I want us to bid for the framework tenders that regional hospital groups run for room disinfection. They need an autonomous hydrogen peroxide sterilization robot. It runs on a battery, drives itself round a sealed, empty room, turns 35% peroxide into vapour and spreads it, then cleans the air so people can go back in, ideally on the same charge. Plan on 120 a year.

It has to pass a 650 mm doorway and fit the small lifts: at most 750 mm long, 1,550 mm high and 110 kg filled. It should drive at 1 m/s, climb the 8 degree ramps these buildings have and cross 8 mm lift sills. Give it 1.5 L of liquid for rooms up to 400 m³. The hospitals' chargers are 48 V. Plan for three hours on a charge at an average 850 W, and a recharge within eight hours, at a dock or by hand. The air it blows out must be filtered to H14. The machine itself stands in warm, damp peroxide vapour all its life, and a full spilled bottle must stay inside it.

The tenders score safety and upkeep. IEC 61010-1 applies, including the stability push of 20% of the weight. The handle must take a 200 N shove. If the robot dies in a doorway with a flat battery, one porter has to be able to push it away with 40 N or less. Hospital technicians must change the bottle, battery and filter without tools. To win on price we need a build cost of about €15,000, and I can only put €60,000 into tooling up front.

**Design reasoning**

**What the brief asks of the machine**

Filled, I plan for 96 kg, or 940 N. An 8° ramp pulls back with 940 × sin 8° = 131 N. With about 26 N of rolling resistance, the drive must give 157 N. The doorway limits the width and the stability push wants a wide base, so these two conflict from the start.

**Numbered decisions**

1. **Drive at mid-length, on sprung wheels.** Two driven wheels stand at mid-length with a castor near each corner, so the robot turns nearly about its own middle. Driven wheels on the rear castors' line would swing the front through a radius of about 580 mm.
   - At the foot of a ramp the floor falls 208 × 262 / 470 × tan 8° = 16 mm below the castors' plane. Rigid wheels would hang in the air there, so each wheel sits on a swing arm with 18 mm of droop.
   - It rises only 4 mm, onto a hard buffer. A robot leant on from the side then stands on its wide-set tyre.
   - The spring gives 113 N at 166 mm from the pivot, with the axle at 115 mm. With the wheel's own weight that is about 195 N on the floor.

2. **Hub motors instead of gearmotors.** At axle height only 111 mm lies between a wheel's inner face and the battery housing's wall, and the arm takes part of that. A coaxial gearmotor of about 150 mm would not fit.
   - Thrust is 2 × 7 N m / 0.085 m = 165 N rated and 424 N at peak, against 157 N needed.
   - The 8 N m brakes hold 188 N against 131 N.
   - If all 940 N stood on one tyre, the milled 6061 arm would see 33 N m of bending and 47 N m of twist at its axle seat, where 11.7 mm of depth is left. That is about 84 MPa combined.

3. **A lithium pack on the floor.** 48 V × 67 Ah = 3.22 kWh. Lead-acid at 35 Wh/kg would weigh 92 kg instead of 20 kg and break the mass limit. The pack slides out to the rear, off a floating coupler, so no lead hangs on it.

4. **Steel below, aluminium above.** The base plate is 4.76 mm steel. Three 6.35 mm aluminium decks stand on pillars and T-slot posts. Steel decks of that thickness would add some 18 kg, all of it above the wheels. Load-bearing covers would need far dearer tools.

5. **Flash evaporation into warm, filtered air.** Ultrasonic fog needs less heat, but its droplets settle and wet surfaces near the robot. I drip the liquid onto an aluminium block at 140 °C.
   - At 9 g/min and about 2.4 kJ/g this takes 360 W. The two cartridges give 650 W.
   - Heating 20 m³/h of air by 45 K takes about 300 W. With blower, pumps and controls the total comes near 850 W.
   - The H14 filter stands before the evaporator, so it never carries the fresh vapour.

6. **One blower, two air paths.** During dosing the room air must miss the catalyst, which would destroy the vapour already in the room. A flap opens a bypass for dosing. It shuts for aeration, and the blower's air then crosses the catalyst.

7. **A fixed head with six nozzles.** A turning or lifting head needs a hot moving seal. Six PTFE nozzles, 60° apart and aimed 54° upward, cover the circle without one. Each has a 9 mm bore, so the air leaves at 0.0056 m³/s / 382 mm² = 15 m/s. The stainless riser is lagged and its flange heated, because vapour would condense on cold metal. A gutter leads condensate back to the hot block.

8. **Vapour and liquid kept from the electrics.** A gasketed duct joins the air holes in the rear to the filter, so no room air is drawn through the body. Relays, fuses and PLC sit in a welded box with a screwed front. The bottle stands on a load cell in a welded stainless bay that holds about 2.1 L behind its 86 mm lip. A leak sensor there stops the dosing.

9. **Covers formed from sheet.** Injection tools for the body halves alone would use up the €60,000. Vacuum-formed 3 mm ABS needs cheap moulds, but asks for draft and large radii. The body is therefore split down its middle and comes off sideways, and its rear face has 1.5° of draft each way.

10. **Stopping, and moving a dead robot.** A 2D lidar looks out through a slot at 190 to 224 mm, and its stop field takes the torque off the wheels. Two sensors look down ahead for drops. The hub brakes close without power, so a button under the handle opens them from a unit with its own cells.

**Making, at 120 a year**

- Laser-cut and bent sheet: base plate, decks, boxes, ducts, brackets and the evaporator's guard. This needs no tools of its own.
- Welded 316 stainless: riser, manifold, evaporator dome and bottle bay.
- Milled 6061: swing arms, clevises, evaporator block and handle arms.
- Formed ABS: skirt, body, side covers, console and head shells. The battery cover is trimmed off the skirt forming.
- Printed ABS: small ribs, door lugs, hinge blocks and the side covers' grips.
- Bought: hub motors, castors, battery, lidar, pumps, blower, filter, catalyst, sensors, tablet and controls.

**Assembly and service**

1. Castors, clevises, arms, wheels and springs go on the base plate, then battery housing, coupler and lidar.
2. The lower deck arrives with electrical box, air box, duct and wheel driver.
3. The middle deck brings evaporator, pumps, bottle bay and computer; then riser and top deck.
4. Most wiring passes through split entry frames with its plugs on. Hoses are silicone. Devices in the covers unplug before a body half comes off.
5. Console, evaporator guard, body halves, skirt, handle and head follow; filter, battery and magnetic covers come last.

**Check against the brief**

- Doorway: met. The robot is 575 mm wide, which leaves 37 mm a side.
- Length and height: met, 675 of 750 mm and 1,370 of 1,550 mm. The longer build asked for below must keep within 750 mm: 188 N at a height of 1,240 mm needs at least 2 × 188 × 1,240 / 940 = 496 mm between inward castors, 66 mm more than now.
- Mass: met, 94 kg dry and about 96 kg filled, against 110 kg.
- 1 m/s: met, at 112 rpm on 170 mm tyres.
- 8° ramp: thrust met, 157 N against the 165 N rated; should the robot roll harder than I estimate, the driver still allows 200 N. Grip is to be tested: at full droop the wheels bear only 260 N together and need a friction of 157 / 260 = 0.60.
- 8 mm sill: to be tested. Lifting both front castors takes about 245 N, above the 200 N at which the driver normally holds the thrust, but within the motors' peak. At sills marked in the map I set that limit to 270 N, at 0.3 m/s at most. The tyres need a friction of 245 / 390 = 0.63.
- 1.5 L: met. At 9 g/min a full bottle takes 189 minutes, longer than the 182 that a charge lasts in a worn pack. At 14 g/min it takes 121.
- 400 m³: to be tested. A full bottle gives 1.5 g of peroxide per m³.
- Three hours at 850 W, 48 V: met by calculation. A 54 Ah pack would give 3.05 h only when new and emptied fully. To serve until worn to 80% the pack needs 2,550 / 0.8 / 48 = 66.4 Ah of usable charge, and it has 67 Ah. The case can't grow under the wheel driver, but 182 cells of 18 Wh, each in 22 × 22 × 70 mm, put 3.28 kWh into 6.2 L of its 10.4 L. The pack's maker must confirm that layout, and that 66.4 of the 67 Ah can be drawn.
- Recharge: not shown yet. A steady 10 A, by the dock or the socket, takes 6.7 of the 8 h, but the current tapers toward the end. The hospitals must tell us their chargers' current and end voltage, and a full charge must be timed.
- H14: the filter is of that class; its seal in place is to be tested.
- Clean air on the same charge: missed. At 20 m³/h, one pass of 400 m³ takes 20 hours, so the catalyst only helps the room's own ventilation. Would you accept a separate aeration unit? Either way, the robot clears the room only once its residue sensor reads below the workplace limit.
- Life in vapour: to be tested. The computer, wheel driver and carrier pump stand outside the sealed box. So do the bare switch board and the hub motors, and the base plate is only painted mild steel: the sealing, coating or change of metal that each needs has to be settled before release.
- Spill: met on a level floor, 2.1 L against 1.5 L. On an 8° ramp the worst stance is skewed, with a front corner lowest: over the bay's diagonal of 291 mm the mean depth falls by 291 / 2 × tan 8° = 20.5 mm, to 64 mm. That leaves 265 × 121 × 64 mm = 2.05 L, less about 0.32 L for the tray and fittings under the surface, so 1.7 L: met by calculation, but it must be tried with water.
- Stability push: missed. Sideways I estimate that it tips at 172 to 178 N, against 188 N. Backward, with the castors swung inward, I estimate 141 N. The doorway leaves little to gain sideways, so the top must come down to 1,240 mm (172 × 1,370 / 1,240 = 190 N, so near the limit that a push test must confirm it), and the castors must spread lengthways, how far and with what droop to be worked out. The model below doesn't have this lower top and longer stance yet, nor the lower handle, the guard on the hot block's left, the sign for a hot surface and the sensor ahead that are asked for further down, and must not be released without them.
- Rest of IEC 61010-1: not shown. Surface temperatures, single faults such as a heater relay stuck on, and escaping vapour have to be assessed and tested before release.
- 200 N on the handle: met for strength, missed for tipping. With 430 mm between inward castors, the braked robot tips forward at about (940 × 430 − 141 × 1,370) / 1,166 = 181 N, which the lower, longer build must also cure. With 496 / 2 = 248 mm from the weight to the front castors, the handle must come down 130 mm with the top: 940 × 248 / 1,036 = 225 N, against just under 200 N at its present height. The push test must cover this too. With the push at the worst place for each, the grip's 12 mm spigots see 50 MPa and one handle post about 34 MPa, where 6061-T6 yields at about 240 MPa.
- Push when dead: estimated at 26 N, to be tested.
- No tools: met for bottle, battery and filter, which come free by a quick coupling, thumb screws and magnetic covers. A smooth side cover would need a suction lifter, so each has a grip close under its top magnet, which lets go first. The 140 °C block would be within reach behind the filter's cover, so a screwed guard screens its right and rear. The guard stands 94 mm above the block's dome, but a hand can still reach over it, so it must bear the sign for a hot surface, which isn't in the model yet. The left cover comes off too, for the filter's left screws, and from there a hand can reach the block past the carrier pump, about 220 mm in. That side must get a screwed guard as well.
- Cost: not costed, neither the €15,000 build nor the €60,000 of tooling. Formed covers, laser-cut sheet and bought drives serve it, but we need a priced parts list and mould quotes before we bid.

One more weak spot: there is no bumper, and a table top above the lidar's plane must be in the map. A sensor watching ahead up to head height must stop the wheels too, except at the 0.1 m/s of docking. This need is missed: from where the sensor sees the whole front, and how it joins the stop circuit, has to be worked out.

design.py (build123d, millimetres) builds the pieces and their assembly, and ends with product, the parts list, where each made piece names the folder of its shop programs. Part 1 of 4:

FILE: design.py
"""X runs across, y to the rear, z up, from the floor under the head's axis."""
import functools
import math

from build123d import *


LOW = (Align.CENTER, Align.CENTER, Align.MIN)
HIGH = (Align.CENTER, Align.CENTER, Align.MAX)
UP, DOWN, FRONT, REAR, RIGHT, LEFT = (0, 0, 1), (0, 0, -1), (0, -1, 0), (0, 1, 0), (1, 0, 0), (-1, 0, 0)
SIDES = (1, -1)
FAR = 1500
THIN, MEDIUM, SHEET, THICK, PLATE, SLAB = 1.52, 1.9, 2.66, 3.04, 4.76, 6.35  # stock sheet
PITCH = {3: 0.5, 4: 0.7, 5: 0.8, 6: 1, 8: 1.25}  # ISO coarse; a tapped hole is drawn at the screw's diameter
CLEAR = {3: 3.4, 4: 4.5, 5: 5.5, 6: 6.6, 8: 9}
GROMMET_HOLE, LEAD_IN = 12, 0.5
GASKET_T, GASKET_FITTED = 3, 2  # foam, squeezed by a third


# ================================================================ drawing aids
def sin(angle):
    return math.sin(math.radians(angle))


def tan(angle):
    return math.tan(math.radians(angle))


def cos(angle):
    return math.cos(math.radians(angle))


def polar(r, count, first=0):
    return [(r * cos(first + 360 * k / count), r * sin(first + 360 * k / count)) for k in range(count)]


def pairs(*points):
    """Each point and its twin across the middle plane."""
    return [(s * x, *rest) for x, *rest in points for s in SIDES]


def grid(x, y, about=(0, 0)):
    return [(about[0] + sx * x, about[1] + sy * y) for sx in SIDES for sy in SIDES]


def mirrored(half):
    """An outline from its right half."""
    return half + [(-x, *rest) for x, *rest in half[::-1] if x]


def facing(point, way):
    return Location(Plane(point, z_dir=way))


def level(points, z, way=UP):
    return [facing((x, y, z), way) for x, y in points]


def outline(points):
    """The face inside these corners; a third number rounds its corner."""
    corners, ends = [Vector(p[0], p[1]) for p in points], []
    for k, (p, c) in enumerate(zip(points, corners)):
        a, b = (corners[k - 1] - c).normalized(), (corners[(k + 1) % len(points)] - c).normalized()
        r, half = p[2] if len(p) > 2 else 0, a.get_angle(b) / 2
        back = r * cos(half) / sin(half)
        ends.append((c + a * back, c + (a + b).normalized() * (r / sin(half) - r) if r else c, c + b * back))
    edges = []
    for (a, middle, b), (following, _, _) in zip(ends, ends[1:] + ends[:1]):
        edges += [Edge.make_three_point_arc(a, middle, b)] if a != b else []
        edges += [Edge.make_line(b, following)] if b != following else []
    face = Face(Wire(edges))
    return face if face.normal_at().Z > 0 else -face


def box_outline(x0, x1, y0, y1, r=0):
    return outline([(x0, y0, r), (x1, y0, r), (x1, y1, r), (x0, y1, r)])


def prism(face, plane, low, high):
    return Solid.extrude(plane.offset(low) * face, plane.z_dir * (high - low))


def strip(path, t):
    """The section of a bent sheet that lies to the left of this path; the inside radius is its thickness."""
    p = [Vector(q) for q in path]
    left = [Vector(a.Y - b.Y, b.X - a.X).normalized() for a, b in zip(p, p[1:])]
    near, far = [path[0]], [tuple(p[0] + left[0] * t)[:2]]
    for q, a, b in zip(p[1:], left, left[1:]):
        inward = a.cross(b).Z > 0
        near.append((q.X, q.Y, 2 * t if inward else t))
        far.append((*tuple(q + (a + b) * t / (1 + a.dot(b)))[:2], t if inward else 2 * t))
    return outline(near + [path[-1], tuple(p[-1] + left[-1] * t)[:2]] + far[::-1])


def flange(start, end, t, height, lip=0):
    """Bends a flange up from the edge start to end of a sheet that lies on z = 0 to the edge's left. Its outside is 2 t beyond the edge."""
    along = Vector(end) - Vector(start)
    plane = Plane(start, (along.Y, -along.X, 0), -along)
    add(prism(strip([(-t, 0), (2 * t, 0), (2 * t, height)] + ([(2 * t + lip, height)] if lip else []), t), plane, -along.length, 0))


def block(x0, x1, y0, y1, z0, z1, r=0, mode=Mode.ADD):
    extrude(Plane.XY.offset(z0) * box_outline(x0, x1, y0, y1, r), z1 - z0, UP, mode=mode)


def rounds(d, places, height):
    with Locations(*places):
        Cylinder(d / 2, height, align=LOW)


def holes(d, places, depth):
    with Locations(*places):
        Cylinder(d / 2, depth, align=HIGH, mode=Mode.SUBTRACT)


def seats(d, places, depth):
    """Reamed holes with a lead-in."""
    with Locations(*places):
        Cylinder(d / 2, depth, align=HIGH, mode=Mode.SUBTRACT)
        Cone(d / 2, d / 2 + LEAD_IN, LEAD_IN, align=HIGH, mode=Mode.SUBTRACT)


def tapped(d, places, depth):
    """Blind threads, drilled three pitches deeper."""
    holes(d, places, depth)
    holes(round(d - PITCH[d], 1), places, depth + 3 * PITCH[d])


def pierce(d, points):
    with Locations(*points):
        Circle(d / 2, mode=Mode.SUBTRACT)


def turned(profile, mode=Mode.ADD):
    """Revolves (radius, z) corners about z."""
    revolve(Plane.XZ * outline(profile), Axis.Z, mode=mode)


def handed(piece, side):
    return piece if side > 0 else mirror(piece, Plane.YZ)


def threads(d, places, depth, male=False, pitch=None):
    return [{"male": male, "d": d, "pitch": pitch or PITCH[d], "from": list(p.position), "to": list((p * Pos(0, 0, -depth)).position)} for p in places]


def lifted(places, by):
    return [place * Pos(0, 0, by) for place in places]


def on(plane, points, z=0, way=UP):
    """Places on a plane, from points in its own coordinates."""
    return [plane.location * place for place in level(points, z, way)]


def seen_from(plane, places):
    return [plane.location.inverse() * place for place in places]


def hat(half, height, foot, t, width):
    """Bends a hat section along y: inside half span and height, and how far the feet reach."""
    add(prism(strip([(-foot, 0), (-half, 0), (-half, height), (half, height), (half, 0), (foot, 0)], t), Plane.XZ, -width / 2, width / 2))


def channel(height, depth, t, length, lip=0):
    """Bends a channel along x up from a sheet on z = 0; the sizes are outside. A lip turns in from the wall at -y."""
    y = height / 2
    add(prism(strip([(lip - y, depth)] * bool(lip) + [(-y, depth), (-y, 0), (y, 0), (y, depth)], t), Plane.YZ, -length / 2, length / 2))


def placed(piece, places):
    return [place * piece for place in places]


# ================================================================ the skin
WALL = 3  # of the formed covers
CREASE_R, TAIL_R, BROW_R = 15, 120, 7  # of the body's creases, round its rear face, and of the console's upper edge
SEAM, BOND = 1.5, 0.085  # gap round the covers that come off; a rim that butts on another stands back by half the joint
CLEARANCE, SPLIT_Z, BODY_TOP = 35, 205, 1160  # bottom of the skirt, its top, and the top of the white body
SLOT_Z, SLOT_TOP, SLOT_END = 190, 224, 18  # lidar slot: floor, ceiling, rear end
TAIL_Y, DRAFT = 346, 1.5  # the flat face at the rear

# Sculpted bodies are nets of control points. PLAN is half of the tub's outline, in parts of its half width and its length to front and rear.
PLAN = [(0, -1.005), (0.38, -0.99), (0.68, -0.955), (0.83, -0.88), (0.915, -0.72), (0.975, -0.37), (1.012, 0), (0.997, 0.37), (0.958, 0.74), (0.895, 0.905), (0.72, 0.975), (0.38, 1.02), (0, 1.035)]
SKIRT_ROWS = [(20, 264, 293, 326), (70, 277, 309, 337), (120, 283, 321, 343), (170, 285, 327, 346), (220, 287, 329, 348)]  # z, half width, front, rear
TUB_ROWS = [(180, 286.5, 332, 347), (300, 286, 326, 347), (420, 279, 311, 330), (540, 263, 291, 304), (700, 232, 262, 262), (1200, 232, 262, 262)]
TOWER_ROWS = [  # z, rise to the rear, half width, rear
    (400, 0.26, 360, 470), (453, 0.26, 302, 360), (501, 0.26, 262, 286), (556, 0.26, 241, 222), (625, 0.24, 233, 191),
    (720, 0.15, 227, 191), (950, 0.05, 214, 197), (1060, 0, 208, 201), (1118, 0, 206, 206), (1175, 0, 203, 152), (1240, 0, 200, 100)]
BAND_ROWS = {  # x: the chamfer's line from the front shoulder up the tower and over its top, as (y, z)
    -20: [(-368, 299), (-306, 410), (-273, 486), (-260, 503), (-241, 527), (-231, 660), (-221, 851), (-209, 1051), (-194, 1204), (-116, 1278), (18, 1298), (199, 1348)],
    50: [(-365, 299), (-303, 410), (-270, 485), (-257, 502), (-238, 526), (-225, 660), (-213, 851), (-200, 1051), (-185, 1197), (-107, 1264), (18, 1287), (199, 1337)],
    110: [(-362, 300), (-301, 411), (-267, 486), (-254, 504), (-230, 531), (-211, 660), (-195, 850), (-179, 1041), (-165, 1167), (-88, 1227), (23, 1257), (199, 1306)],
    155: [(-359, 303), (-299, 417), (-261, 494), (-246, 513), (-213, 537), (-186, 659), (-166, 849), (-149, 1025), (-136, 1124), (-71, 1170), (34, 1199), (200, 1249)],
    190: [(-355, 305), (-296, 422), (-244, 490), (-211, 509), (-170, 544), (-151, 658), (-125, 848), (-104, 997), (-91, 1074), (-45, 1101), (46, 1124), (201, 1176)],
    235: [(-342, 303), (-281, 419), (-205, 473), (-156, 496), (-125, 541), (-106, 649), (-67, 827), (-31, 945), (-11, 989), (19, 1002), (94, 1012), (213, 1037)],
    305: [(-295, 294), (-219, 381), (-135, 433), (-87, 465), (-56, 523), (-28, 620), (20, 737), (65, 794), (93, 812), (123, 821), (165, 828), (234, 841)],
}
CONSOLE_ROWS = [  # z, rise to the rear, front, x of the corner, x of the side, y of the border
    (440, 0, -248, 155, 174, -198), (560, 0, -241, 157, 174, -183), (700, 0, -230, 159, 173, -163), (830, 0, -220, 158, 173, -145), (900, 0, -211, 157, 173, -135), (955, 0.05, -241, 153, 173, -126),
    (1020, 0.2, -281, 145, 173, -114), (1068, 0.32, -297, 119, 173, -98), (1101, 0.32, -317, 95, 172, -69), (1147, 0.24, -353, 84, 131, -95), (1300, 0, -440, 50, 60, -100)]
SCREEN_SLOPE, DECK_SLOPE, RIM_LEAN = 39, 11, 23
SCREEN = Plane((0, -198, 1086), RIGHT, (0, -sin(SCREEN_SLOPE), cos(SCREEN_SLOPE)))  # the middle of the sloping face
DECK = Plane((0, 0, 1186), RIGHT, (0, -sin(DECK_SLOPE), cos(DECK_SLOPE)))  # the console's top, at the neck
RIM = Plane((0, -170, 505), RIGHT, (0, -cos(RIM_LEAN), sin(RIM_LEAN)))  # the console's rim, hidden in the body; it is formed along this normal
TAIL = Plane((0, TAIL_Y, 0), (cos(DRAFT), -sin(DRAFT), 0), (sin(DRAFT), cos(DRAFT), 0))


def spline_points(points, closed, steps=3):
    """Points on the smooth curve that these control points span."""
    p = [Vector(q) for q in points]
    p = [p[-1], *p, p[0], p[1]] if closed else [p[0] * 2 - p[1], *p, p[-1] * 2 - p[-2]]
    out = [(a * (1 - t) ** 3 + b * (3 * t ** 3 - 6 * t * t + 4) + c * (-3 * t ** 3 + 3 * t * t + 3 * t + 1) + d * t ** 3) / 6
           for a, b, c, d in zip(p, p[1:], p[2:], p[3:]) for t in (k / steps for k in range(steps))]
    return out if closed else out + [p[-2]]


def sculpt(net, wall=0):
    """The solid inside a net of closed rings, which run anticlockwise about the way from the first to the last, less a wall."""
    rings = list(zip(*[spline_points(rib, False) for rib in zip(*[spline_points(ring, True) for ring in net])]))
    wires = []
    for k, ring in enumerate(rings):
        before, after = rings[max(k - 1, 0)], rings[min(k + 1, len(rings) - 1)]
        flat = (ring[len(ring) // 3] - ring[0]).cross(ring[2 * len(ring) // 3] - ring[0]).normalized()
        points = []
        for i, p in enumerate(ring):
            out = (ring[(i + 1) % len(ring)] - ring[i - 1]).cross(after[i] - before[i]).normalized()
            if k in (0, len(rings) - 1):  # the ends stay plane
                level = out - flat * out.dot(flat)
                out = level / level.dot(level)
            points.append(p - out * wall)
        wires.append(Wire([Edge.make_spline(points, periodic=True, parameters=list(range(len(points) + 1)))]))
    return Solid.make_loft(wires)


def both_sides(half, middle=0):
    """A ring from its right half. A half shell has its crown beyond x = 0, which gives it draft there."""
    return [(x or middle, y, z) for x, y, z in half] + [(2 * middle - x, y, z) for x, y, z in half[-2:0:-1]]


def plan_ring(z, half, front, rear, middle=0):
    return both_sides([(u * half, v * (front if v < 0 else rear), z) for u, v in PLAN], middle)


def tower_ring(z, rise, half, rear):
    waist = min(max(half - 232, 0), 30)  # low down it narrows to the front, as the tub does
    line = [(0, -520), (half - 2 * waist, -520), (half - 1.7 * waist, -380), (half - 0.45 * waist, -150), (half, 20), (half, rear - 75), (half - 3, rear - 42), (half - 38, rear - 9), (half - 85, rear - 4), (0, rear + 3)]
    return both_sides([(x, y, z + rise * y) for x, y in line], -70)


def console_ring(z, rise, front, corner, side, border):
    line = [(0, front), (corner * 0.45, front + 2), (corner - 26, front + 8), (corner - 2, front + 11), (corner + 5, front + 32), (side - 4, border - 9),
            (side, border + 6), (side + 1.5, border + 50), (side + 7.5, 120), (side + 13, 300), (0, 300)]
    return both_sides([(x, y, z + rise * max(0, y + 110)) for x, y in line])


def under(plane, wall=0):
    return prism(box_outline(-FAR, FAR, -FAR, FAR), plane, -FAR, -wall)


@functools.cache
def skirt_skin(wall=0):
    tail = Plane((0, TAIL_Y, SPLIT_Z), RIGHT, (0, cos(DRAFT), -sin(DRAFT)))
    skin = (sculpt([plan_ring(*row) for row in SKIRT_ROWS], wall) & under(Plane((0, 0, CLEARANCE), z_dir=DOWN), wall)).solid()
    return (skin.fillet(8 - wall, skin.faces().sort_by(Axis.Z)[0].edges()) & under(tail, wall)).solid()


@functools.cache
def tub_skin(wall=0):
    """The right half of the tub, and with a wall a little of the left."""
    half = Solid.make_box(FAR, 2 * FAR, FAR, Plane((BOND - 4 * wall, -FAR, 0)))
    return (sculpt([plan_ring(*row, -50) for row in TUB_ROWS], wall) & half & under(TAIL, wall)).solid()


@functools.cache
def body_skin(wall=0):
    """The right half of the white body: tub, tower and the chamfer band. With a wall it runs on past the open ends."""
    tower = sculpt([tower_ring(100, 0, *TOWER_ROWS[0][2:]), *[tower_ring(*row) for row in TOWER_ROWS]], wall)
    band = sculpt([[(x, y, z) for y, z in [(-430, 40), (0, 0), (650, 0), (650, line[-1][1] + 100), *line[::-1]]] for x, line in BAND_ROWS.items()], wall)
    ends = prism(outline([(-50, SPLIT_Z - 7 * wall), (400, SPLIT_Z - wall), (400, BODY_TOP + wall), (-50, BODY_TOP + 7 * wall)]), Plane.XZ, -FAR, FAR)
    skin = (tub_skin(wall) & ends & band & tower).solid()
    tail = skin.faces().filter_by(GeomType.PLANE).sort_by(Axis.Y)[-1]
    skin = skin.fillet(TAIL_R - wall, tail.edges().filter_by(GeomType.LINE, reverse=True))
    rims = skin.faces().filter_by(GeomType.PLANE).edges()
    return skin.fillet(CREASE_R - wall, [edge for edge in skin.edges() if edge not in rims and edge.bounding_box().min.Z > 380])


@functools.cache
def console_skin(wall=0):
    roof = (under(SCREEN, wall) & under(DECK, wall)).solid()
    roof = roof.fillet(60 - wall, [roof.edges().filter_by(Axis.X).sort_by_distance(SCREEN.origin)[0]])
    skin = (sculpt([console_ring(*row) for row in CONSOLE_ROWS], wall) & roof).solid()
    return skin.fillet(BROW_R - wall, [edge for edge in skin.faces().filter_by(GeomType.BSPLINE).edges() if edge.bounding_box().min.Z > 900])


def slice_of(skin, plane, window, gap=0):
    """What lies inside a window of the skin's section, in the plane's own coordinates, less a gap along the skin."""
    face = Face((plane.to_local_coords(skin) & box_outline(-FAR, FAR, -FAR, FAR)).faces()[0].outer_wire())
    face = ((Face(face.outer_wire().offset_2d(-gap)) if gap else face) & window).faces()[0]
    return face if face.normal_at().Z > 0 else -face


@functools.cache
def on_body(point, way, wall=0):
    """Where a line from inside meets the body's skin, facing outward."""
    return facing(*max(body_skin(wall).find_intersection_points(Axis(point, way)), key=lambda hit: hit[0].dot(Vector(way))))


# ================================================================ covers: formed ABS, trimmed on the router
TRIM_R = 10  # inside corners of trimmed edges
SKIRT_OPENING = mirrored([(0, -258), (88, -258, 20), (112, -274, 20), (214, -274, 55), (214, -84, 6), (256.5, -84, 16), (259.5, 102, 16), (214, 102, 6), (214, 170, 20), (234, 205, 20), (234, 306, 55),
                          (150, 306, 20), (110, 278, 20), (0, 278)])
SKIRT_SCREWS = pairs((20, -272), (234, -125), (236, 146), (45, 294))
SKIRT_END, SLOT_R = 318, 9.525  # behind SKIRT_END the skirt is a cover of its own, which comes off for the battery
CONSOLE_OPENING = [(-400, 515), (-185, 515, 42), (-106, 1094, 80), (96, BODY_TOP), (250, 1210), (-400, 1210)]  # (y, z)
SLOT_OPENING = [(-400, 150), (SLOT_END, 150), (SLOT_END, SLOT_TOP, TRIM_R), (-400, SLOT_TOP)]
COVER_Z, COVER_TOP, COVER_X = 272, 1012, 182  # the side covers wrap round the rear corners as far as COVER_X
INTAKE_D, INTAKE_Z = 8, 300
INTAKE = [(11 + 12 * i, INTAKE_Z - 30 + 12 * k) for i in range(6) for k in range(6)]  # (x, z) of the air holes in the rear
PANEL_X, RELEASE_X, SWITCH_Z, SOCKET_Z = 50, 105, 1055, 990  # stop button, key switch, brake release and sockets in the rear of the tower
PANEL_HOLE = 22.5  # 22 mm panel devices, IEC 60947-5-1
SONAR_X, SONAR_Z = 125, 262  # two ultrasonic sensors in the rear watch what the lidar can't
HATCH_W, HATCH_H, HATCH_CROWN, HATCH_LEAN = 382, 134, 1050, 5
HATCH = Plane((0, -322.5, 315), RIGHT, (0, sin(HATCH_LEAN), cos(HATCH_LEAN)))
DOOR_W, DOOR_H, DOOR_T, DOOR_CROWN, DOOR_LEAN, DOOR_CORNER = 250, 364, 5, 1100, 4.5, 12
DOOR = Plane((0, -228, 720), RIGHT, (0, sin(DOOR_LEAN), cos(DOOR_LEAN)))
TABLET_W, TABLET_H, TABLET_T = 240, 169.5, 6.1  # a 9.7 inch tablet
NOTCH_W, NOTCH_H, NOTCH_R = 10, 48, 13  # the finger notch at its right edge
CONSOLE_FOOT = -32  # the console's lower end, along its rim
CONSOLE_SCREWS = [(-45, 880), (-45, 1055)]  # (y, z), in its hidden side walls


def cover_outline(gap):
    """The side cover's edge as (y, z), a gap smaller than its opening."""
    return [(400, COVER_Z + gap), (-10 + gap, COVER_Z + gap, 45 - gap), (-8 + gap, 560, 600 - gap), (88 + gap, COVER_TOP - gap, 70 - gap), (400, COVER_TOP - gap)]


def hatch_opening():
    half, rise = HATCH_W / 2 + SEAM, HATCH_H / 2 + SEAM
    return box_outline(-half, half, HATCH.origin.Z - rise, HATCH.origin.Z + rise, TRIM_R)


TRIM_FRONT = Plane((-HATCH.origin.Y * sin(DRAFT), 0, 0), TAIL.x_dir, -TAIL.z_dir)  # the hatch is cut square to the rear face, on which the body then lies


def on_tail(x, z):
    return facing(TAIL.origin + TAIL.x_dir * x + Vector(0, 0, z), TAIL.z_dir)


def intake_places():
    return [on_tail(x, z) for x, z in INTAKE]


def panel_place(z, wall=0, x=PANEL_X):
    return on_body((x, 0, z), REAR) * Pos(0, 0, -wall)


@functools.cache
def skirt_shell():
    return ((skirt_skin() & under(Plane.XY.offset(SPLIT_Z - 1))) - skirt_skin(WALL)).solid()


def make_skirt():
    shell = skirt_shell()
    with BuildPart() as skirt:
        add(shell)
        split(bisect_by=Plane.XZ.offset(BOND - SKIRT_END))
        add(prism(outline([(-400, SLOT_Z), (SLOT_END, SLOT_Z, SLOT_R), (SLOT_END, 300), (-400, 300)]), Plane.YZ, -400, 400), mode=Mode.SUBTRACT)
        extrude(outline(SKIRT_OPENING), CLEARANCE + WALL + 1, mode=Mode.SUBTRACT)
        holes(CLEAR[5], level(SKIRT_SCREWS, CLEARANCE + WALL + 1), 2 * WALL)
    return skirt.part


def make_battery_cover():
    shell = skirt_shell()
    with BuildPart() as cover:
        add(shell)
        split(bisect_by=Plane.XZ.offset(-SKIRT_END - SEAM), keep=Keep.BOTTOM)
    return cover.part


@functools.cache
def body_shell():
    return (body_skin() - body_skin(WALL)).solid()


@functools.cache
def trimmed_shell():
    # The white body is formed in two halves that butt along its middle and come off sideways
    shell, panel = body_shell(), [panel_place(z, -1) for z in (SWITCH_Z, SOCKET_Z)]
    with BuildPart() as body:
        add(shell)
        add([prism(outline(o), Plane.YZ, -1, 400) for o in (CONSOLE_OPENING, SLOT_OPENING)], mode=Mode.SUBTRACT)
        add(prism(outline(cover_outline(0)), Plane.YZ, COVER_X - SEAM, 400), mode=Mode.SUBTRACT)
        add(prism(hatch_opening(), TRIM_FRONT, 250, 400), mode=Mode.SUBTRACT)
        holes(INTAKE_D, intake_places(), 2 * WALL)
        holes(PANEL_HOLE, panel + lifted([on_tail(SONAR_X, SONAR_Z)], 1), 2 * WALL)
    return body.part


def make_right_body():
    shell, release = trimmed_shell(), panel_place(SWITCH_Z, -1, RELEASE_X)
    with BuildPart() as body:
        add(shell)
        holes(PANEL_HOLE, [release], 2 * WALL)
    return body.part


def make_left_body():
    return mirror(trimmed_shell(), Plane.YZ)


@functools.cache
def make_right_cover():
    shell = body_shell()
    with BuildPart() as cover:
        add(shell)
        add(prism(outline(cover_outline(SEAM)), Plane.YZ, COVER_X, 400), mode=Mode.INTERSECT)
    return cover.part


def make_left_cover():
    return mirror(make_right_cover(), Plane.YZ)


def curved_panel(width, height, t, corner, crown):
    """A sheet bent hot to a radius about z; its outside touches y = 0 and it curves away to +y."""
    spread = math.tan(math.asin(width / 2 / crown))
    ends = [Plane.XZ.offset(-y) * box_outline(-(crown - y) * spread, (crown - y) * spread, -height / 2, height / 2, corner) for y in (-5, 30)]
    with BuildPart() as panel:
        with BuildSketch():
            with Locations((0, crown)):
                Circle(crown)
                Circle(crown - t, mode=Mode.SUBTRACT)
        extrude(amount=height, both=True)
        add(Solid.make_loft([end.outer_wire() for end in ends]), mode=Mode.INTERSECT)
    return panel.part


def make_hatch():
    return curved_panel(HATCH_W, HATCH_H, WALL, TRIM_R - 1, HATCH_CROWN)


def make_door():
    return curved_panel(DOOR_W, DOOR_H, DOOR_T, DOOR_CORNER, DOOR_CROWN)


def console_openings():
    """Door, tablet and neck openings, seen along the console's pull."""
    def seen(plane, x, y, z, r):
        p = RIM.to_local_coords(plane.from_local_coords((x, y, z)))
        return p.X, p.Y, r
    w, h, r = DOOR_W / 2 + SEAM, DOOR_H / 2 + SEAM, DOOR_CORNER + SEAM
    sag = DOOR_CROWN - math.sqrt(DOOR_CROWN ** 2 - w * w)
    door = mirrored([seen(DOOR, w / 2, 0, -h, 2000), seen(DOOR, w, sag, -h, r), seen(DOOR, w, sag + WALL, h, r), seen(DOOR, w / 2, WALL, h, 2000)])
    w, h = TABLET_W / 2 + 0.5, TABLET_H / 2 + 0.5
    notch = [seen(SCREEN, w + out, s * (NOTCH_H / 2 - out * 0.7), 0, NOTCH_R if out else 3) for s, out in ((-1, 0), (-1, NOTCH_W), (1, NOTCH_W), (1, 0))]
    low, *others = mirrored([seen(SCREEN, w, -h, -WALL, 7), seen(SCREEN, w, h, 0, 7)])
    tablet = [low, *notch, *others]
    neck = mirrored([seen(DECK, 50, -44, -WALL, 22), seen(DECK, 50, 44, 0, 22)])
    return [outline(o) for o in (door, tablet, neck)]


@functools.cache
def console_screw_places():
    hits = [max(console_skin().find_intersection_points(Axis((0, y, z), RIGHT)), key=lambda hit: hit[0].X)[0] for y, z in CONSOLE_SCREWS]
    return [facing((s * p.X, p.Y, p.Z), (s, 0, 0)) for p in hits for s in SIDES]


@functools.cache
def make_console():
    """Built on its rim: x across, y up along the rim, z the pull."""
    outer, inner = RIM.to_local_coords(console_skin()), RIM.to_local_coords(console_skin(WALL))
    screws = [RIM.location.inverse() * p * Pos(0, 0, 1) for p in console_screw_places()]
    shell = (outer & Solid.make_box(2 * FAR, FAR, FAR, Plane((-FAR, CONSOLE_FOOT, 0)))) - inner
    with BuildPart() as console:
        add(shell)
        add([prism(o, Plane.XY, 5, 400) for o in console_openings()], mode=Mode.SUBTRACT)
        holes(SLEEVE_D + 0.2, screws, 2 * WALL)
    return console.part


# ---------------------------------------------------------------- the head
HEAD_R, RING_Z, RING_T, HEIGHT, HEAD_STANDOFF = 169, 1264, 8, 1370, 45
BOWL_Z, BOWL_FLAT, BOWL_BULGE = RING_Z - THICK - HEAD_STANDOFF - WALL, 66, (120, 1230)  # lower shell: underside, the radius of its flat, a point of its arc
CROWN_Z, CROWN_FLAT, CROWN_BULGE = 1344.5, 79, (126, 1322)  # upper shell likewise
NOZZLE_AT, NOZZLE_RISE, NOZZLE_D = (123.5, 1323.8), 54, 47  # where its axis meets the shell, and how steeply
PAD_D, PAD_H, PAD_DEPTH, PAD_R = 54, 2.5, 8, 10  # each stands on a raised pad, whose flank of 45 degrees runs down into the shell
NOZZLE_PLUG, NOZZLE_HOLE = 34.5, 40.5  # each nozzle floats 3 mm in its hole to meet its welded tube, and its rim still covers the hole
NECK_D, NECK_WALL, NECK_PCD, BOWL_HOLE = 127, 9.525, 117.5, 96
NOZZLES = [Rot(0, 0, 60 * k - 90) * facing((NOZZLE_AT[0], 0, NOZZLE_AT[1]), (cos(NOZZLE_RISE), 0, sin(NOZZLE_RISE))) for k in range(6)]


def saucer(rim, bulge, flat, wall=0):
    """The solid under a ball-like arc from the rim to a flat, all (radius, z), less a wall; with a wall it runs on past the rim."""
    arc = Edge.make_three_point_arc(rim, bulge, flat)
    way = math.copysign(1, flat[1] - rim[1])
    reach = lambda z: arc.arc_center.X + math.sqrt((arc.radius - wall) ** 2 - (z - arc.arc_center.Y) ** 2)
    levels = rim[1] - way * 2 * wall, bulge[1], flat[1] - way * wall
    points = [(reach(z), z) for z in levels]
    with BuildPart() as solid:
        with BuildSketch(Plane.XZ):
            with BuildLine():
                ThreePointArc(*points)
                Polyline(points[2], (0, levels[2]), (0, levels[0]), points[0])
            make_face()
        revolve()
        fillet(solid.faces().sort_by(Axis.Z)[-1 if way > 0 else 0].edges(), 5 - wall)
    return solid.part


def bowl_skin(wall=0):
    return saucer((HEAD_R, RING_Z), BOWL_BULGE, (BOWL_FLAT, BOWL_Z), wall)


def nozzle_pad(wall):
    top, r, high = PAD_H - wall, PAD_D / 2 - wall * tan(22.5), PAD_H + PAD_DEPTH
    with BuildPart() as pad:
        turned([(0, top - high), (r + high, top - high), (r, top, PAD_R - wall), (0, top)])
    return pad.part


def crown_skin(wall=0):
    shell, pads = saucer((HEAD_R, RING_Z + RING_T), CROWN_BULGE, (CROWN_FLAT, CROWN_Z), wall), placed(nozzle_pad(wall), NOZZLES)
    with BuildPart() as solid:
        add([shell, *pads])
    return solid.part


def dome_skin(wall=0):
    rise, half = HEIGHT - CROWN_Z, CROWN_FLAT - 2
    radius = (rise ** 2 + half ** 2) / (2 * rise)
    with BuildPart() as solid:
        with Locations((0, 0, HEIGHT - radius)):
            Sphere(radius - wall)
        split(bisect_by=Plane.XY.offset(CROWN_Z - 2 * wall))
    return solid.part


def make_head_bowl():
    shell = bowl_skin() - bowl_skin(WALL)
    with BuildPart() as bowl:
        add(shell)
        split(bisect_by=Plane.XY.offset(RING_Z - BOND), keep=Keep.BOTTOM)
        holes(BOWL_HOLE, level([(0, 0)], BOWL_Z + WALL), WALL)
        holes(CLEAR[4], level(polar(NECK_PCD / 2, 3, 90), BOWL_Z + WALL), WALL)
    return bowl.part


def make_head_crown():
    shell = crown_skin() - crown_skin(WALL)
    with BuildPart() as crown:
        add(shell)
        split(bisect_by=Plane.XY.offset(RING_Z + RING_T + BOND))
        holes(NOZZLE_HOLE, lifted(NOZZLES, PAD_H), 2 * WALL)
    return crown.part


def make_dome():
    shell = dome_skin() - dome_skin(WALL)
    with BuildPart() as dome:
        add(shell)
    return dome.part


# ================================================================ standard parts
SCREWS = {}  # name: thread, length and places of each set of button head screws
BUTTON_HEAD = {3: (5.7, 1.65, 2), 4: (7.6, 2.2, 2.5), 5: (9.5, 2.75, 3), 6: (10.5, 3.3, 4), 8: (14, 4.4, 5)}  # ISO 7380: across, high, key
MAGNET_D, MAGNET_T = 15, 5
CLINCH = {3: (4.2, 6.35, 1.5), 4: (5.4, 7.9, 2), 5: (6.4, 8.7, 2)}  # self-clinching nuts: drilled hole, across, high
CLINCH_SHANK = 2.2
INSERT_D, INSERT_L = 6, 8  # heat-set, M5
NUTS = {5: (8, 4.7), 6: (10, 5.2)}  # ISO 4032: across, high
BOARD_T, BOARD_SPACER = 1.6, 6


def hexagon(across, low, high, mode=Mode.ADD):
    add(prism(outline(polar(across / 2 / cos(30), 6)), Plane.XY, low, high), mode=mode)


@functools.cache
def make_button_screw(d, length):
    across, high, key = BUTTON_HEAD[d]
    with BuildPart() as screw:
        turned([(0, -length), (0.4 * d, -length), (d / 2, 0.1 * d - length), (d / 2, 0), (across / 2, 0), (across / 2, 0.5 * high, 0.8 * high), (0.2 * across, high), (0, high)])
        hexagon(key, 0.4 * high, high, Mode.SUBTRACT)
    return screw.part


def screws(name):
    d, length, places = SCREWS[name]
    return placed(make_button_screw(d, length), places)


def make_nut(d):
    across, high = NUTS[d]
    with BuildPart() as nut:
        hexagon(across, 0, high)
        holes(d, [Pos(0, 0, high)], high)
    return nut.part


def make_clinch_nut(d):
    """It stands on the sheet's face at z = 0. Its knurled ring and undercut are drawn as a tight shank"""
    hole, across, high = CLINCH[d]
    with BuildPart() as nut:
        turned([(d / 2, -CLINCH_SHANK), (hole / 2 + 0.04, -CLINCH_SHANK), (hole / 2 + 0.04, 0), (across / 2, 0), (across / 2, high), (d / 2, high)])
    return nut.part


def behind(name, depth):
    """Places on the far face of what these screws pass through."""
    return [place * Pos(0, 0, -depth) * Rot(180, 0, 0) for place in SCREWS[name][2]]


def make_sleeve(outside, bore, length):
    """Any plain tube: a spacer, a washer, a hose, a spring."""
    with BuildPart() as sleeve:
        with BuildSketch():
            Circle(outside / 2)
            pierce(bore, [(0, 0)])
        extrude(amount=length)
    return sleeve.part


def make_insert():
    with BuildPart() as insert:
        turned([(2.5, -INSERT_L), (INSERT_D / 2, -INSERT_L), (INSERT_D / 2, 0), (2.5, 0)])
    return insert.part


def make_disc(d, t):
    with BuildPart() as disc:
        Cylinder(d / 2, t, align=LOW)
    return disc.part


def make_standoff(length, stud):
    with BuildPart() as standoff:
        hexagon(7, 0, length)
        rounds(4, [Pos(0, 0, -stud)], stud)
        holes(4, [Pos(0, 0, length)], 10)
    return standoff.part


def standoff_threads(length, stud):
    return threads(4, [Location()], stud, True) + threads(4, [Pos(0, 0, length)], 10)


def make_grommet(t):
    """It sits in a sheet from z = 0 to t. Its diaphragm, which is pierced to grip the cable, is drawn open"""
    with BuildPart() as grommet:
        turned([(4.5, -1.5), (6.5, -1.5), (7, 0), (6, 0), (6, t), (7, t), (6.5, t + 1.5), (4.5, t + 1.5)])
    return grommet.part


def make_hose_clip(d):
    with BuildPart() as clip:
        Cylinder(d / 2 + 0.2, 9)
        block(-d / 2 - 9, -d / 2, -7, 7, -4.5, 4.5, 2)
        Cylinder(d / 2 - 0.5, 9, mode=Mode.SUBTRACT)
    return clip.part


def make_unit(width, length, height, ears, screw):
    """A bought box that stands on z = 0, on a foot plate with holes for its screws."""
    x, y = (max(size / 2, max(p[k] for p in ears) + 6) for k, size in enumerate((width, length)))
    with BuildPart() as unit:
        block(-width / 2, width / 2, -length / 2, length / 2, 0, height, 4)
        chamfer(unit.faces().sort_by(Axis.Z)[-1].edges(), 1.5)
        block(-x, x, -y, y, 0, EAR, 4)
        holes(CLEAR[screw], level(ears, EAR), EAR)
    return unit.part


def make_entry(lanes, screws):
    """A split cable entry frame along x. It closes round cables that have their plugs on, over slots that these pass."""
    with BuildPart() as entry:
        block(screws[0] - 7, screws[-1] + 7, -ENTRY_W / 2, ENTRY_W / 2, 0, ENTRY_T, 3)
        for name, x in lanes.items():
            holes(GAUGE[name] + 0.4, [Pos(x, 0, ENTRY_T)], ENTRY_T)
        holes(CLEAR[4], level([(x, 0) for x in screws], ENTRY_T), ENTRY_T)
    return entry.part


def entry_slots(screws, y):
    return [box_outline(a + 9, b - 9, y - ENTRY_SLOT / 2, y + ENTRY_SLOT / 2, 4) for a, b in zip(screws, screws[1:])]


def make_plug():
    """A keyed M12 plug, IEC 61076-2; z = 0 is the mouth of its socket."""
    with BuildPart() as plug:
        turned([(0, -PLUG_THREAD), (6, -PLUG_THREAD), (6, 0), (7.5, 0), (7.5, 9), (6.5, 10), (6.5, PLUG_L - 6), (4.5, PLUG_L), (0, PLUG_L)])
    return plug.part


EAR = 3  # the foot plates of bought units
ENTRY_W, ENTRY_T, ENTRY_SLOT, PLUG_THREAD, PLUG_L = 26, 12, 18, 7, 26
GAUGE = dict(  # outside diameters of the cables
    battery_plus=7, battery_minus=7,  # single silicone cores of 10 mm2, good for 90 A
    wheels_plus=5, wheels_minus=5,  # of 4 mm2, 45 A
    heater_plus=4.2, heater_minus=4.2,  # of 2.5 mm2, 32 A
    charge=7.5, air_heater=6.5, twelve=5, twenty_four=5, motor=8.5,  # sheaths of 2 x 1.5, 2 x 1 and 2 x 0.75 mm2; a hub motor's has 3 x 1.5 mm2, encoder and brake
    sensors=4, outputs=5.5, tacho=2.5, scale=4, ethernet=4.5, riser=4.5, probe=3, field=5, torque=4.5, stop=5, key=3.5, dosing=5, lidar=4.5, can=4, brake=4)


# ================================================================ chassis
BASE_Z = CLEARANCE + WALL
BASE_TOP = BASE_Z + PLATE
BASE_OUTLINE = mirrored([(0, -291), (160, -280, 150), (216, -264, 62), (242, -180, 200), (255, -82, 4), (197, -82, 6), (197, 100, 6), (258, 100, 4), (251, 200, 300), (234, 300, 54), (110, 326, 300), (0, 330)])
SCREWS["Skirt screw"] = 5, 8, level(SKIRT_SCREWS, CLEARANCE, DOWN)

# ---------------------------------------------------------------- driven wheels on sprung arms
WHEEL_D, WHEEL_W, TRACK, AXLE_Y, AXLE_D, AXLE_FLATS, AXLE_END = 170, 50, 460, 9, 17, 14, 58
ARM_X, ARM_W, ARM_H = TRACK / 2 - 50, 31.75, 25.4
# A wheel drops 18 mm, since at the foot of a ramp of 8 degrees the floor lies 16.5 under the castors' plane. It rises only 4, onto a hard buffer:
# leant on from the side, the robot stands on that tyre, well outside the castors.
ARM_DROOP, ARM_BUMP = 9, 2
PIVOT_Y, PIVOT_Z, PIN_D, BUSH_D = -106, 79, 12, 14
ROD_Y, ROD_D, ROD_GUIDE, BUFFER_T = 60, 12, 21, 5
ARM_AXLE, ARM_ROD = AXLE_Y - PIVOT_Y, ROD_Y - PIVOT_Y  # along the arm, from its pivot
ARM_LENGTH, ARM_TOP, AXLE_SEAT = ARM_ROD + 20 + ARM_H / 2, PIVOT_Z + ARM_H / 2, (WHEEL_D - AXLE_FLATS) / 2 - PIVOT_Z
ROD_WAY, ROD_WAY_D = ARM_ROD + 1.7, ROD_D + 5  # the rod's hole in the arm clears it over the whole swing
ARM_HEEL = PIVOT_Z - BASE_TOP - BUFFER_T  # the tail's underside tapers, so that at full droop it lies flat on the lower buffer, so far under the pivot
ROD_STEP = round(PIVOT_Z + ARM_H / 2 / cos(ARM_BUMP) + (ARM_ROD + ROD_GUIDE / 2) * tan(ARM_BUMP) + BUFFER_T - BASE_TOP, 1)
CAP_LENGTH, CAP_T, CAP_HOLES = 58, 9.525, [(0, -20), (0, 20)]
CLEVIS_W, CLEVIS_H, CLEVIS_GAP, CLEVIS_FLOOR, CLEVIS_HOLES = 54, 50.8, 34, 16, [(-9, 0), (9, 0)]
CLEVIS_DOWELS, CLEVIS_DOWEL, DOWEL_TIGHT, DOWEL_SLIP, DOWEL_IN = pairs((21, 0)), (6, 12), 5.98, 6.03, 7.5  # two dowels set the toe: tight in the clevis, a slip fit in the base plate
# 113 N: each wheel bears 195 N, and 130 at full droop. The castors keep 59% of the weight, and the front ones stay down to 225 N of thrust.
SPRING_WIRE, SPRING_D, SPRING_COILS, SPRING_FREE, SPRING_FITTED = 2.5, 28, 13, 153, 90
ROD_LENGTH = ARM_TOP + SPRING_FITTED - BASE_TOP  # under its head
WHEELS = [Plane((s * TRACK / 2, AXLE_Y, WHEEL_D / 2), (0, s, 0), (s, 0, 0)).location for s in SIDES]
ARMS = [Pos(s * ARM_X, PIVOT_Y, PIVOT_Z) for s in SIDES]
CAPS = level(pairs((ARM_X, AXLE_Y)), (WHEEL_D + AXLE_FLATS) / 2)
CLEVISES, RODS = [Plane((s * ARM_X, PIVOT_Y, BASE_TOP), (s, 0, 0), UP).location for s in SIDES], level(pairs((ARM_X, ROD_Y)), BASE_TOP)
BUSHES = [arm * facing((s * ARM_W / 2, 0, 0), (s, 0, 0)) for arm in ARMS for s in SIDES]
PINS = [facing((s * (ARM_X + CLEVIS_W / 2), PIVOT_Y, PIVOT_Z), (s, 0, 0)) for s in SIDES]
CLIP_T, PIN_GROOVE = 1.2, CLEVIS_W + 0.2
CLIPS = [Plane((s * (ARM_X + CLEVIS_W / 2 - PIN_GROOVE), PIVOT_Y, PIVOT_Z), (0, -s, 0), (-s, 0, 0)).location for s in SIDES]
SPRINGS, BUFFERS = lifted(RODS, ARM_TOP - BASE_TOP), RODS + lifted(RODS, ROD_STEP - BUFFER_T)
HUB_BEARINGS = [wheel * Pos(0, 0, z) for wheel in WHEELS for z in (-WHEEL_W / 2, 13.5)]
CLEVIS_SCREWS = [(s * ARM_X + x, PIVOT_Y) for s in SIDES for x, _ in CLEVIS_HOLES]
TOE_DOWELS = [clevis * place for clevis in CLEVISES for place in level(CLEVIS_DOWELS, DOWEL_IN, DOWN)]
SCREWS["Clevis screw, thread lock"] = 8, 20, level(CLEVIS_SCREWS, BASE_Z, DOWN)
SCREWS["Axle screw, thread lock"] = 8, 25, [cap * place for cap in CAPS for place in level(CAP_HOLES, CAP_T)]
SCREWS["Rod screw, thread lock"] = 6, 16, level(pairs((ARM_X, ROD_Y)), BASE_Z, DOWN)


def make_hub_stator():
    shoulder = ARM_X + ARM_W / 2 - TRACK / 2
    with BuildPart() as stator:
        turned([(5, -AXLE_END), (8.49, -AXLE_END), (8.49, -4), (42, -4), (42, -12), (60, -12), (60, 12), (42, 12), (42, 4), (8.49, 4), (8.49, 23), (0, 23), (0, -10), (5, -10)])
        for s in SIDES:
            block(-10, 10, s * AXLE_FLATS / 2, s * 10, -AXLE_END, shoulder, mode=Mode.SUBTRACT)
    return stator.part


def make_hub_rotor():
    w = WHEEL_W / 2
    with BuildPart() as rotor:
        turned([(17.5, -w), (24, -w), (28, 5 - w), (64, 5 - w), (66, -w), (72, -w), (72, w), (66, w), (64, w - 5), (28, w - 5), (24, w), (0, w),
                (0, 23.5), (17.5, 23.5), (17.5, 13.5), (22, 13.5), (24, 16), (60.6, 16), (60.6, -16), (24, -16), (22, -15), (17.5, -15)])
    return rotor.part


def make_tyre():
    with BuildPart() as tyre:
        turned([(72, -WHEEL_W / 2), (WHEEL_D / 2, -WHEEL_W / 2, 8), (WHEEL_D / 2, WHEEL_W / 2, 8), (72, WHEEL_W / 2)])
    return tyre.part


def make_swing_arm():
    with BuildPart() as arm:
        block(-ARM_W / 2, ARM_W / 2, -ARM_H / 2, ARM_LENGTH - ARM_H / 2, -ARM_H / 2, ARM_H / 2)
        block(-ARM_W, ARM_W, ARM_AXLE - AXLE_D / 2 - 0.05, ARM_AXLE + AXLE_D / 2 + 0.05, AXLE_SEAT, ARM_H, mode=Mode.SUBTRACT)
        holes(8, level([(x, ARM_AXLE + y) for x, y in CAP_HOLES], ARM_H / 2), ARM_H)
        holes(ROD_WAY_D, level([(0, ROD_WAY)], ARM_H / 2), ARM_H)
        split(bisect_by=Plane.XY.rotated((ARM_DROOP, 0, 0)).offset(-ARM_HEEL))
        seats(BUSH_D, [facing((s * ARM_W / 2, 0, 0), (s, 0, 0)) for s in SIDES], ARM_W)
    return arm.part


def make_axle_cap():
    with BuildPart() as cap:
        Box(ARM_W, CAP_LENGTH, CAP_T, align=LOW)
        holes(CLEAR[8], level(CAP_HOLES, CAP_T), CAP_T)
    return cap.part


def make_clevis():
    with BuildPart() as clevis:
        Box(CLEVIS_W, ARM_W, CLEVIS_H, align=LOW)
        block(-CLEVIS_GAP / 2, CLEVIS_GAP / 2, -ARM_W, ARM_W, CLEVIS_FLOOR, CLEVIS_H, mode=Mode.SUBTRACT)
        holes(8, level(CLEVIS_HOLES, CLEVIS_FLOOR), CLEVIS_FLOOR)
        holes(DOWEL_TIGHT, level(CLEVIS_DOWELS, 0, DOWN), DOWEL_IN + 2)
        seats(PIN_D, [facing((CLEVIS_W / 2, 0, PIVOT_Z - BASE_TOP), RIGHT)], CLEVIS_W)
    return clevis.part


def make_bush():
    with BuildPart() as bush:
        turned([(PIN_D / 2 + 0.01, -10), (BUSH_D / 2, -10), (BUSH_D / 2, 0), (10, 0), (10, 1), (PIN_D / 2 + 0.01, 1)])
    return bush.part


PIN_R, PIN_LENGTH, PIN_HEAD = PIN_D / 2 - 0.025, CLEVIS_W + 5, (18, 3)


def make_pivot_pin():
    (head, high), groove = PIN_HEAD, PIN_GROOVE + CLIP_T + 0.05  # the groove takes a DIN 6799 clip, size 10
    with BuildPart() as pin:
        turned([(0, -PIN_LENGTH), (PIN_R - 1, -PIN_LENGTH), (PIN_R, 1 - PIN_LENGTH), (PIN_R, -groove), (5, -groove), (5, -PIN_GROOVE), (PIN_R, -PIN_GROOVE), (PIN_R, 0), (head / 2, 0), (head / 2, high), (0, high)])
    return pin.part


def make_e_clip():
    with BuildPart() as clip:
        with BuildSketch():
            Circle(10)
            pierce(10, [(0, 0)])
            add(outline([(-4.6, 0), (4.6, 0), (4.6, 3), (7, 11), (-7, 11), (-4.6, 3)]).rotate(Axis.Z, 180), mode=Mode.SUBTRACT)
        extrude(amount=CLIP_T)
    return clip.part


ROD_HEAD = 31, 4


def make_spring_rod():
    head, high = ROD_HEAD
    with BuildPart() as rod:
        turned([(0, 0), (ROD_D / 2 - 0.5, 0), (ROD_D / 2, 0.5), (ROD_D / 2, ROD_STEP), (ROD_GUIDE / 2, ROD_STEP), (ROD_GUIDE / 2, ROD_LENGTH), (head / 2, ROD_LENGTH), (head / 2, ROD_LENGTH + high), (0, ROD_LENGTH + high)])
        tapped(6, level([(0, 0)], 0, DOWN), 14)
    return rod.part


def make_spring():
    return make_sleeve(SPRING_D, SPRING_D - 2 * SPRING_WIRE, SPRING_FITTED)


# ---------------------------------------------------------------- castors, sunk into the base plate
CASTOR_D, CASTOR_H, CASTOR_TRAIL, CASTOR_PLATE, CASTOR_WELL = 63, 84, 20, 2.5, 108
CASTOR_AT, CASTOR_TURNS = pairs((158, -219), (179, 251)), (34, -34, -45, 45)  # as far into the skirt's corners as they can swivel; the battery passes between the rear brackets
CASTOR_HOLES, BRACKET_HOLES, BRACKET_T, BRACKET_W, BRACKET_REACH = grid(22.5, 22.5), grid(74, 10), 3.42, 60, 83
CASTORS = [Pos(x, y, 0) * Rot(0, 0, 180 if k else 0) for k, (x, y) in enumerate(CASTOR_AT)]
CASTOR_PLATES = [Pos(x, y, 0) * Rot(0, 0, turn) for (x, y), turn in zip(CASTOR_AT, CASTOR_TURNS)]
CASTOR_WHEELS = [castor * facing((0, -CASTOR_TRAIL, CASTOR_D / 2), RIGHT) for castor in CASTORS]
CASTOR_NUTS = [plate * place for plate in CASTOR_PLATES for place in level(CASTOR_HOLES, CASTOR_H - CASTOR_PLATE, DOWN)]
SCREWS["Castor screw, thread lock"] = 6, 12, [plate * place for plate in CASTOR_PLATES for place in level(CASTOR_HOLES, CASTOR_H + BRACKET_T)]
BRACKET_WASHERS, BRACKET_WASHER = [plate * place for plate in CASTOR_PLATES for place in level(BRACKET_HOLES, BASE_TOP + BRACKET_T)], (10, 5.3, 1)  # they keep the screws' tips off the skirt
SCREWS["Bracket screw, thread lock"] = 5, 8, [place * Pos(0, 0, BRACKET_WASHER[2]) for place in BRACKET_WASHERS]


def make_castor_plate():
    with BuildPart() as plate:
        block(-30, 30, -30, 30, CASTOR_H - CASTOR_PLATE, CASTOR_H, 6)
        turned([(0, 69), (8, 69), (8, 71.9), (5, 71.9), (5, 78), (20, 78), (20, CASTOR_H - CASTOR_PLATE), (0, CASTOR_H - CASTOR_PLATE)])
        holes(CLEAR[6], level(CASTOR_HOLES, CASTOR_H), CASTOR_PLATE)
    return plate.part

def make_castor_fork():
    leg = outline([(14, 74), (-14, 74), (-CASTOR_TRAIL - 13, 22, 9), (-CASTOR_TRAIL + 6, 22, 9)])
    with BuildPart() as fork:
        turned([(5.05, 72), (22, 72), (22, 77.95, 3), (5.05, 77.95)])
        add([prism(leg, Plane.YZ, s * 14, s * 16.5) for s in SIDES])
        rounds(8, [facing((-19, -CASTOR_TRAIL, CASTOR_D / 2), RIGHT)], 38)
    return fork.part


def make_castor_wheel():
    with BuildPart() as wheel:
        turned([(4.03, -13.8), (8, -13.8), (8, -7), (22, -7), (23, -12.5), (CASTOR_D / 2, -12.5, 6), (CASTOR_D / 2, 12.5, 6), (23, 12.5), (22, 7), (8, 7), (8, 13.8), (4.03, 13.8)])
    return wheel.part


def make_castor_bracket():
    x, y = BRACKET_REACH, BRACKET_W / 2
    with BuildPart() as bracket:
        hat(CASTOR_WELL / 2 + 2, CASTOR_H - BASE_TOP, x + 1, BRACKET_T, BRACKET_W)
        extrude(outline(mirrored([(x - 17, -y), (x, 12 - y, 3), (x, y - 12, 3), (x - 17, y)])), CASTOR_H, mode=Mode.INTERSECT)  # the feet's corners are cut off, to clear the skirt
        holes(CLEAR[6], level(CASTOR_HOLES, CASTOR_H), CASTOR_H)
        holes(CLEAR[5], level(BRACKET_HOLES, BRACKET_T), BRACKET_T)
    return bracket.part


# ---------------------------------------------------------------- battery, charging contacts, lidar
# The pack slides in from the rear on its own runners, through a housing and onto a floating coupler; two thumb screws hold its tongue. No lead hangs on it.
BATTERY_W, BATTERY_L, BATTERY_H, BATTERY_FRONT, RUNNER_H, PAD_T, PAD_FITTED = 180, 420, 140, -120, 2, 6, 4
BATTERY = Plane((0, BATTERY_FRONT, BASE_TOP))  # under its front face
TONGUE_L, TONGUE_T, TONGUE_HOLES = 26, 6, pairs((55, BATTERY_L + 15))
HOUSING, HOUSING_L, HOUSING_H, HOUSING_HOLES = Plane((0, 15, BASE_TOP)), 250, BATTERY_H + PAD_FITTED, grid(110, 100)
COUPLER_Z, COUPLER_GAP, COUPLER_SIZE, COUPLER_EARS, NOSE_W, NOSE_H, NOSE_IN = 70, 3, (84, 40, 30), pairs((50, 0)), 50, 24, 15
COUPLER, COUPLER_FOOT = Plane(BATTERY.origin + (0, -COUPLER_GAP - THICK, COUPLER_Z), RIGHT, FRONT), pairs((54, -28))
CONTACTS, CONTACT_EARS, CONTACT_AT, CONTACT_D, GLAND_X = Plane((0, -215, BASE_Z), RIGHT, DOWN), pairs((62, 0)), pairs((27, 0)), 25, 44  # it docks forward, with the lidar on the dock
LIDAR_Y, LIDAR_Z, LIDAR_WINDOW, LIDAR_WEB, LIDAR_HOLES = -277, 170, 50, 34, grid(20, 20)
LIDAR, LIDAR_FOOT = Plane((0, LIDAR_Y, LIDAR_Z)), pairs((18, 55))
# Two floor sensors hang from the slot's ceiling, over the lidar's plane, and look out and down through the slot: for a stair head, and for what lies too low for the lidar.
FLOOR_SENSORS, FLOOR_SENSOR_SIZE, FLOOR_SENSOR_EARS = level(pairs((80, -290)), SLOT_TOP, DOWN), (36, 20, 10), pairs((24, 0))
SCREWS["Floor sensor screw"] = 4, 8, [sensor * place for sensor in FLOOR_SENSORS for place in level(FLOOR_SENSOR_EARS, EAR)]
SCREWS["Housing screw"] = 5, 8, on(HOUSING, HOUSING_HOLES, SHEET)
SCREWS["Coupler screw"] = 5, 6, on(COUPLER, COUPLER_EARS, EAR)
SCREWS["Coupler bracket screw"] = 5, 8, on(BATTERY, COUPLER_FOOT, THICK)
BATTERY_SCREWS = on(BATTERY, TONGUE_HOLES, TONGUE_T)
SCREWS["Contact screw"] = 5, 8, on(CONTACTS, CONTACT_EARS, EAR)
SCREWS["Lidar screw"] = 3, 8, on(LIDAR, LIDAR_HOLES, -SHEET, DOWN)
SCREWS["Lidar bracket screw"] = 5, 6, on(LIDAR, LIDAR_FOOT, BASE_TOP + SHEET - LIDAR_Z)


def make_battery():
    half = BATTERY_W / 2
    with BuildPart() as battery:
        block(-half, half, 0, BATTERY_L, RUNNER_H, BATTERY_H, 8)
        for s in SIDES:
            block(s * (half - 28), s * (half - 8), 0, BATTERY_L, 0, RUNNER_H)
        block(8 - half, half - 8, BATTERY_L, BATTERY_L + TONGUE_L, 0, TONGUE_T)
        block(-60, 60, BATTERY_L - 10, BATTERY_L + 32, 95, 110, 8)  # its handle
        block(-50, 50, BATTERY_L, BATTERY_L + 24, 95, 110, 4, Mode.SUBTRACT)
        block(-NOSE_W / 2 - 1, NOSE_W / 2 + 1, 0, NOSE_IN + 2, COUPLER_Z - NOSE_H / 2 - 1, COUPLER_Z + NOSE_H / 2 + 1, mode=Mode.SUBTRACT)
        holes(CLEAR[5], level(TONGUE_HOLES, TONGUE_T), TONGUE_T)
    return battery.part


def make_battery_housing():
    with BuildPart() as housing:
        hat(BATTERY_W / 2 + 1.5, HOUSING_H, 121, SHEET, HOUSING_L)
        holes(CLEAR[5], level(HOUSING_HOLES, SHEET), SHEET)
    return housing.part


def make_coupler():
    case = make_unit(*COUPLER_SIZE, COUPLER_EARS, 5)
    with BuildPart() as coupler:
        add(case)
        block(-NOSE_W / 2, NOSE_W / 2, -NOSE_H / 2, NOSE_H / 2, -THICK - COUPLER_GAP - NOSE_IN, 0, 3)
        chamfer(coupler.faces().sort_by(Axis.Z)[0].edges(), 2)
    return coupler.part


def make_coupler_bracket():
    x, y = NOSE_W / 2 + 1.5, NOSE_H / 2 + 1.5
    with BuildPart() as bracket:
        add(prism(strip([(-40, 0), (-COUPLER_GAP, 0), (-COUPLER_GAP, COUPLER_Z + 26)], THICK), Plane.YZ, -64, 64))
        add(prism(box_outline(-x, x, COUPLER_Z - y, COUPLER_Z + y, 3), Plane.XZ, 0, 10), mode=Mode.SUBTRACT)
        holes(5, seen_from(BATTERY, on(COUPLER, COUPLER_EARS)), THICK)
        holes(CLEAR[5], level(COUPLER_FOOT, THICK), THICK)
    return bracket.part


def make_battery_pad():
    with BuildPart() as pad:
        block(-30, 30, -60, 60, 0, PAD_T, 10)
    return pad.part


def make_charging_block():
    foot = make_unit(104, 34, 8, CONTACT_EARS, 5)
    with BuildPart() as holder:
        add(foot)
        rounds(GROMMET_HOLE - 0.5, level([(GLAND_X, 0)], 0, DOWN), PLATE + 6)  # its gland
        holes(CONTACT_D, level(CONTACT_AT, 8), 4)
    return holder.part


def make_lidar():
    with BuildPart() as lidar:
        block(-30, 30, -30, 30, 0, 17, 8)
        turned([(0, 17), (LIDAR_WINDOW / 2, 17), (LIDAR_WINDOW / 2, 26), (LIDAR_WINDOW / 2 - 3, 51, 3), (0, 51)])
        holes(3, level(LIDAR_HOLES, 0, DOWN), 8)
    return lidar.part


def make_lidar_bracket():
    drop = BASE_TOP - LIDAR_Z
    with BuildPart() as bracket:
        add(prism(strip([(-30, -SHEET), (LIDAR_WEB, -SHEET), (LIDAR_WEB, drop), (66, drop)], SHEET), Plane.YZ, -30, 30))
        holes(CLEAR[3], level(LIDAR_HOLES, 0), SHEET)
        holes(CLEAR[5], level(LIDAR_FOOT, drop + SHEET), SHEET)
    return bracket.part


# ---------------------------------------------------------------- base plate and pillars
PILLAR_D, PILLAR_AT = 19.05, [(0, -185), *pairs((142, -60), (142, 104), (104, 240))]
PILLAR_LENGTH = SLOT_TOP - BASE_TOP
SCREWS["Pillar screw, thread lock"] = 8, 20, level(PILLAR_AT, BASE_Z, DOWN)


def under_screws(*names):
    """Holes in a level plate for these screws, as (diameter, points)."""
    return [(SCREWS[name][0], [tuple(place.position)[:2] for place in SCREWS[name][2]]) for name in names]


def passing(*names):
    return [(CLEAR[d], points) for d, points in under_screws(*names)]


def make_plate(shape, t, hole_sets, openings=()):
    with BuildPart() as plate:
        with BuildSketch():
            add(shape)
            for d, points in hole_sets:
                pierce(d, points)
            for opening in openings:
                add(opening, mode=Mode.SUBTRACT)
        extrude(amount=t)
    return plate.part


def on_deck(d, places):
    return d, [tuple(place.position)[:2] for place in places]


def make_base_plate():
    return make_plate(outline(BASE_OUTLINE), PLATE, [
        (CASTOR_WELL, CASTOR_AT), (GROMMET_HOLE, [(GLAND_X, CONTACTS.origin.Y)]), on_deck(5, BATTERY_SCREWS), on_deck(DOWEL_SLIP, TOE_DOWELS),
        *passing("Clevis screw, thread lock", "Rod screw, thread lock", "Pillar screw, thread lock"),
        *under_screws("Skirt screw", "Bracket screw, thread lock", "Housing screw", "Coupler bracket screw", "Contact screw", "Lidar bracket screw")])


def make_pillar(length=PILLAR_LENGTH):
    with BuildPart() as pillar:
        Cylinder(PILLAR_D / 2, length, align=LOW)
        tapped(8, level([(0, 0)], 0, DOWN) + level([(0, 0)], length), 18)
    return pillar.part


# ================================================================ frame: three decks on T-slot posts
POST, LOWER_POST, UPPER_POST, SLOT_LIP, POST_BORE = 30, 287, 568, 2.2, 6.8  # 30 x 30, slot 8
LOWER_TOP = SLOT_TOP + SLAB  # the decks' upper faces
MIDDLE_TOP = LOWER_TOP + LOWER_POST + SLAB
UPPER_TOP = MIDDLE_TOP + UPPER_POST + SLAB
POST_X, FRONT_POST_Y, REAR_POST_Y = 147, CONSOLE_SCREWS[0][0], 135
LOWER_POSTS, UPPER_POSTS = pairs((180, -25), (180, 165)), pairs((POST_X, FRONT_POST_Y), (POST_X, REAR_POST_Y))
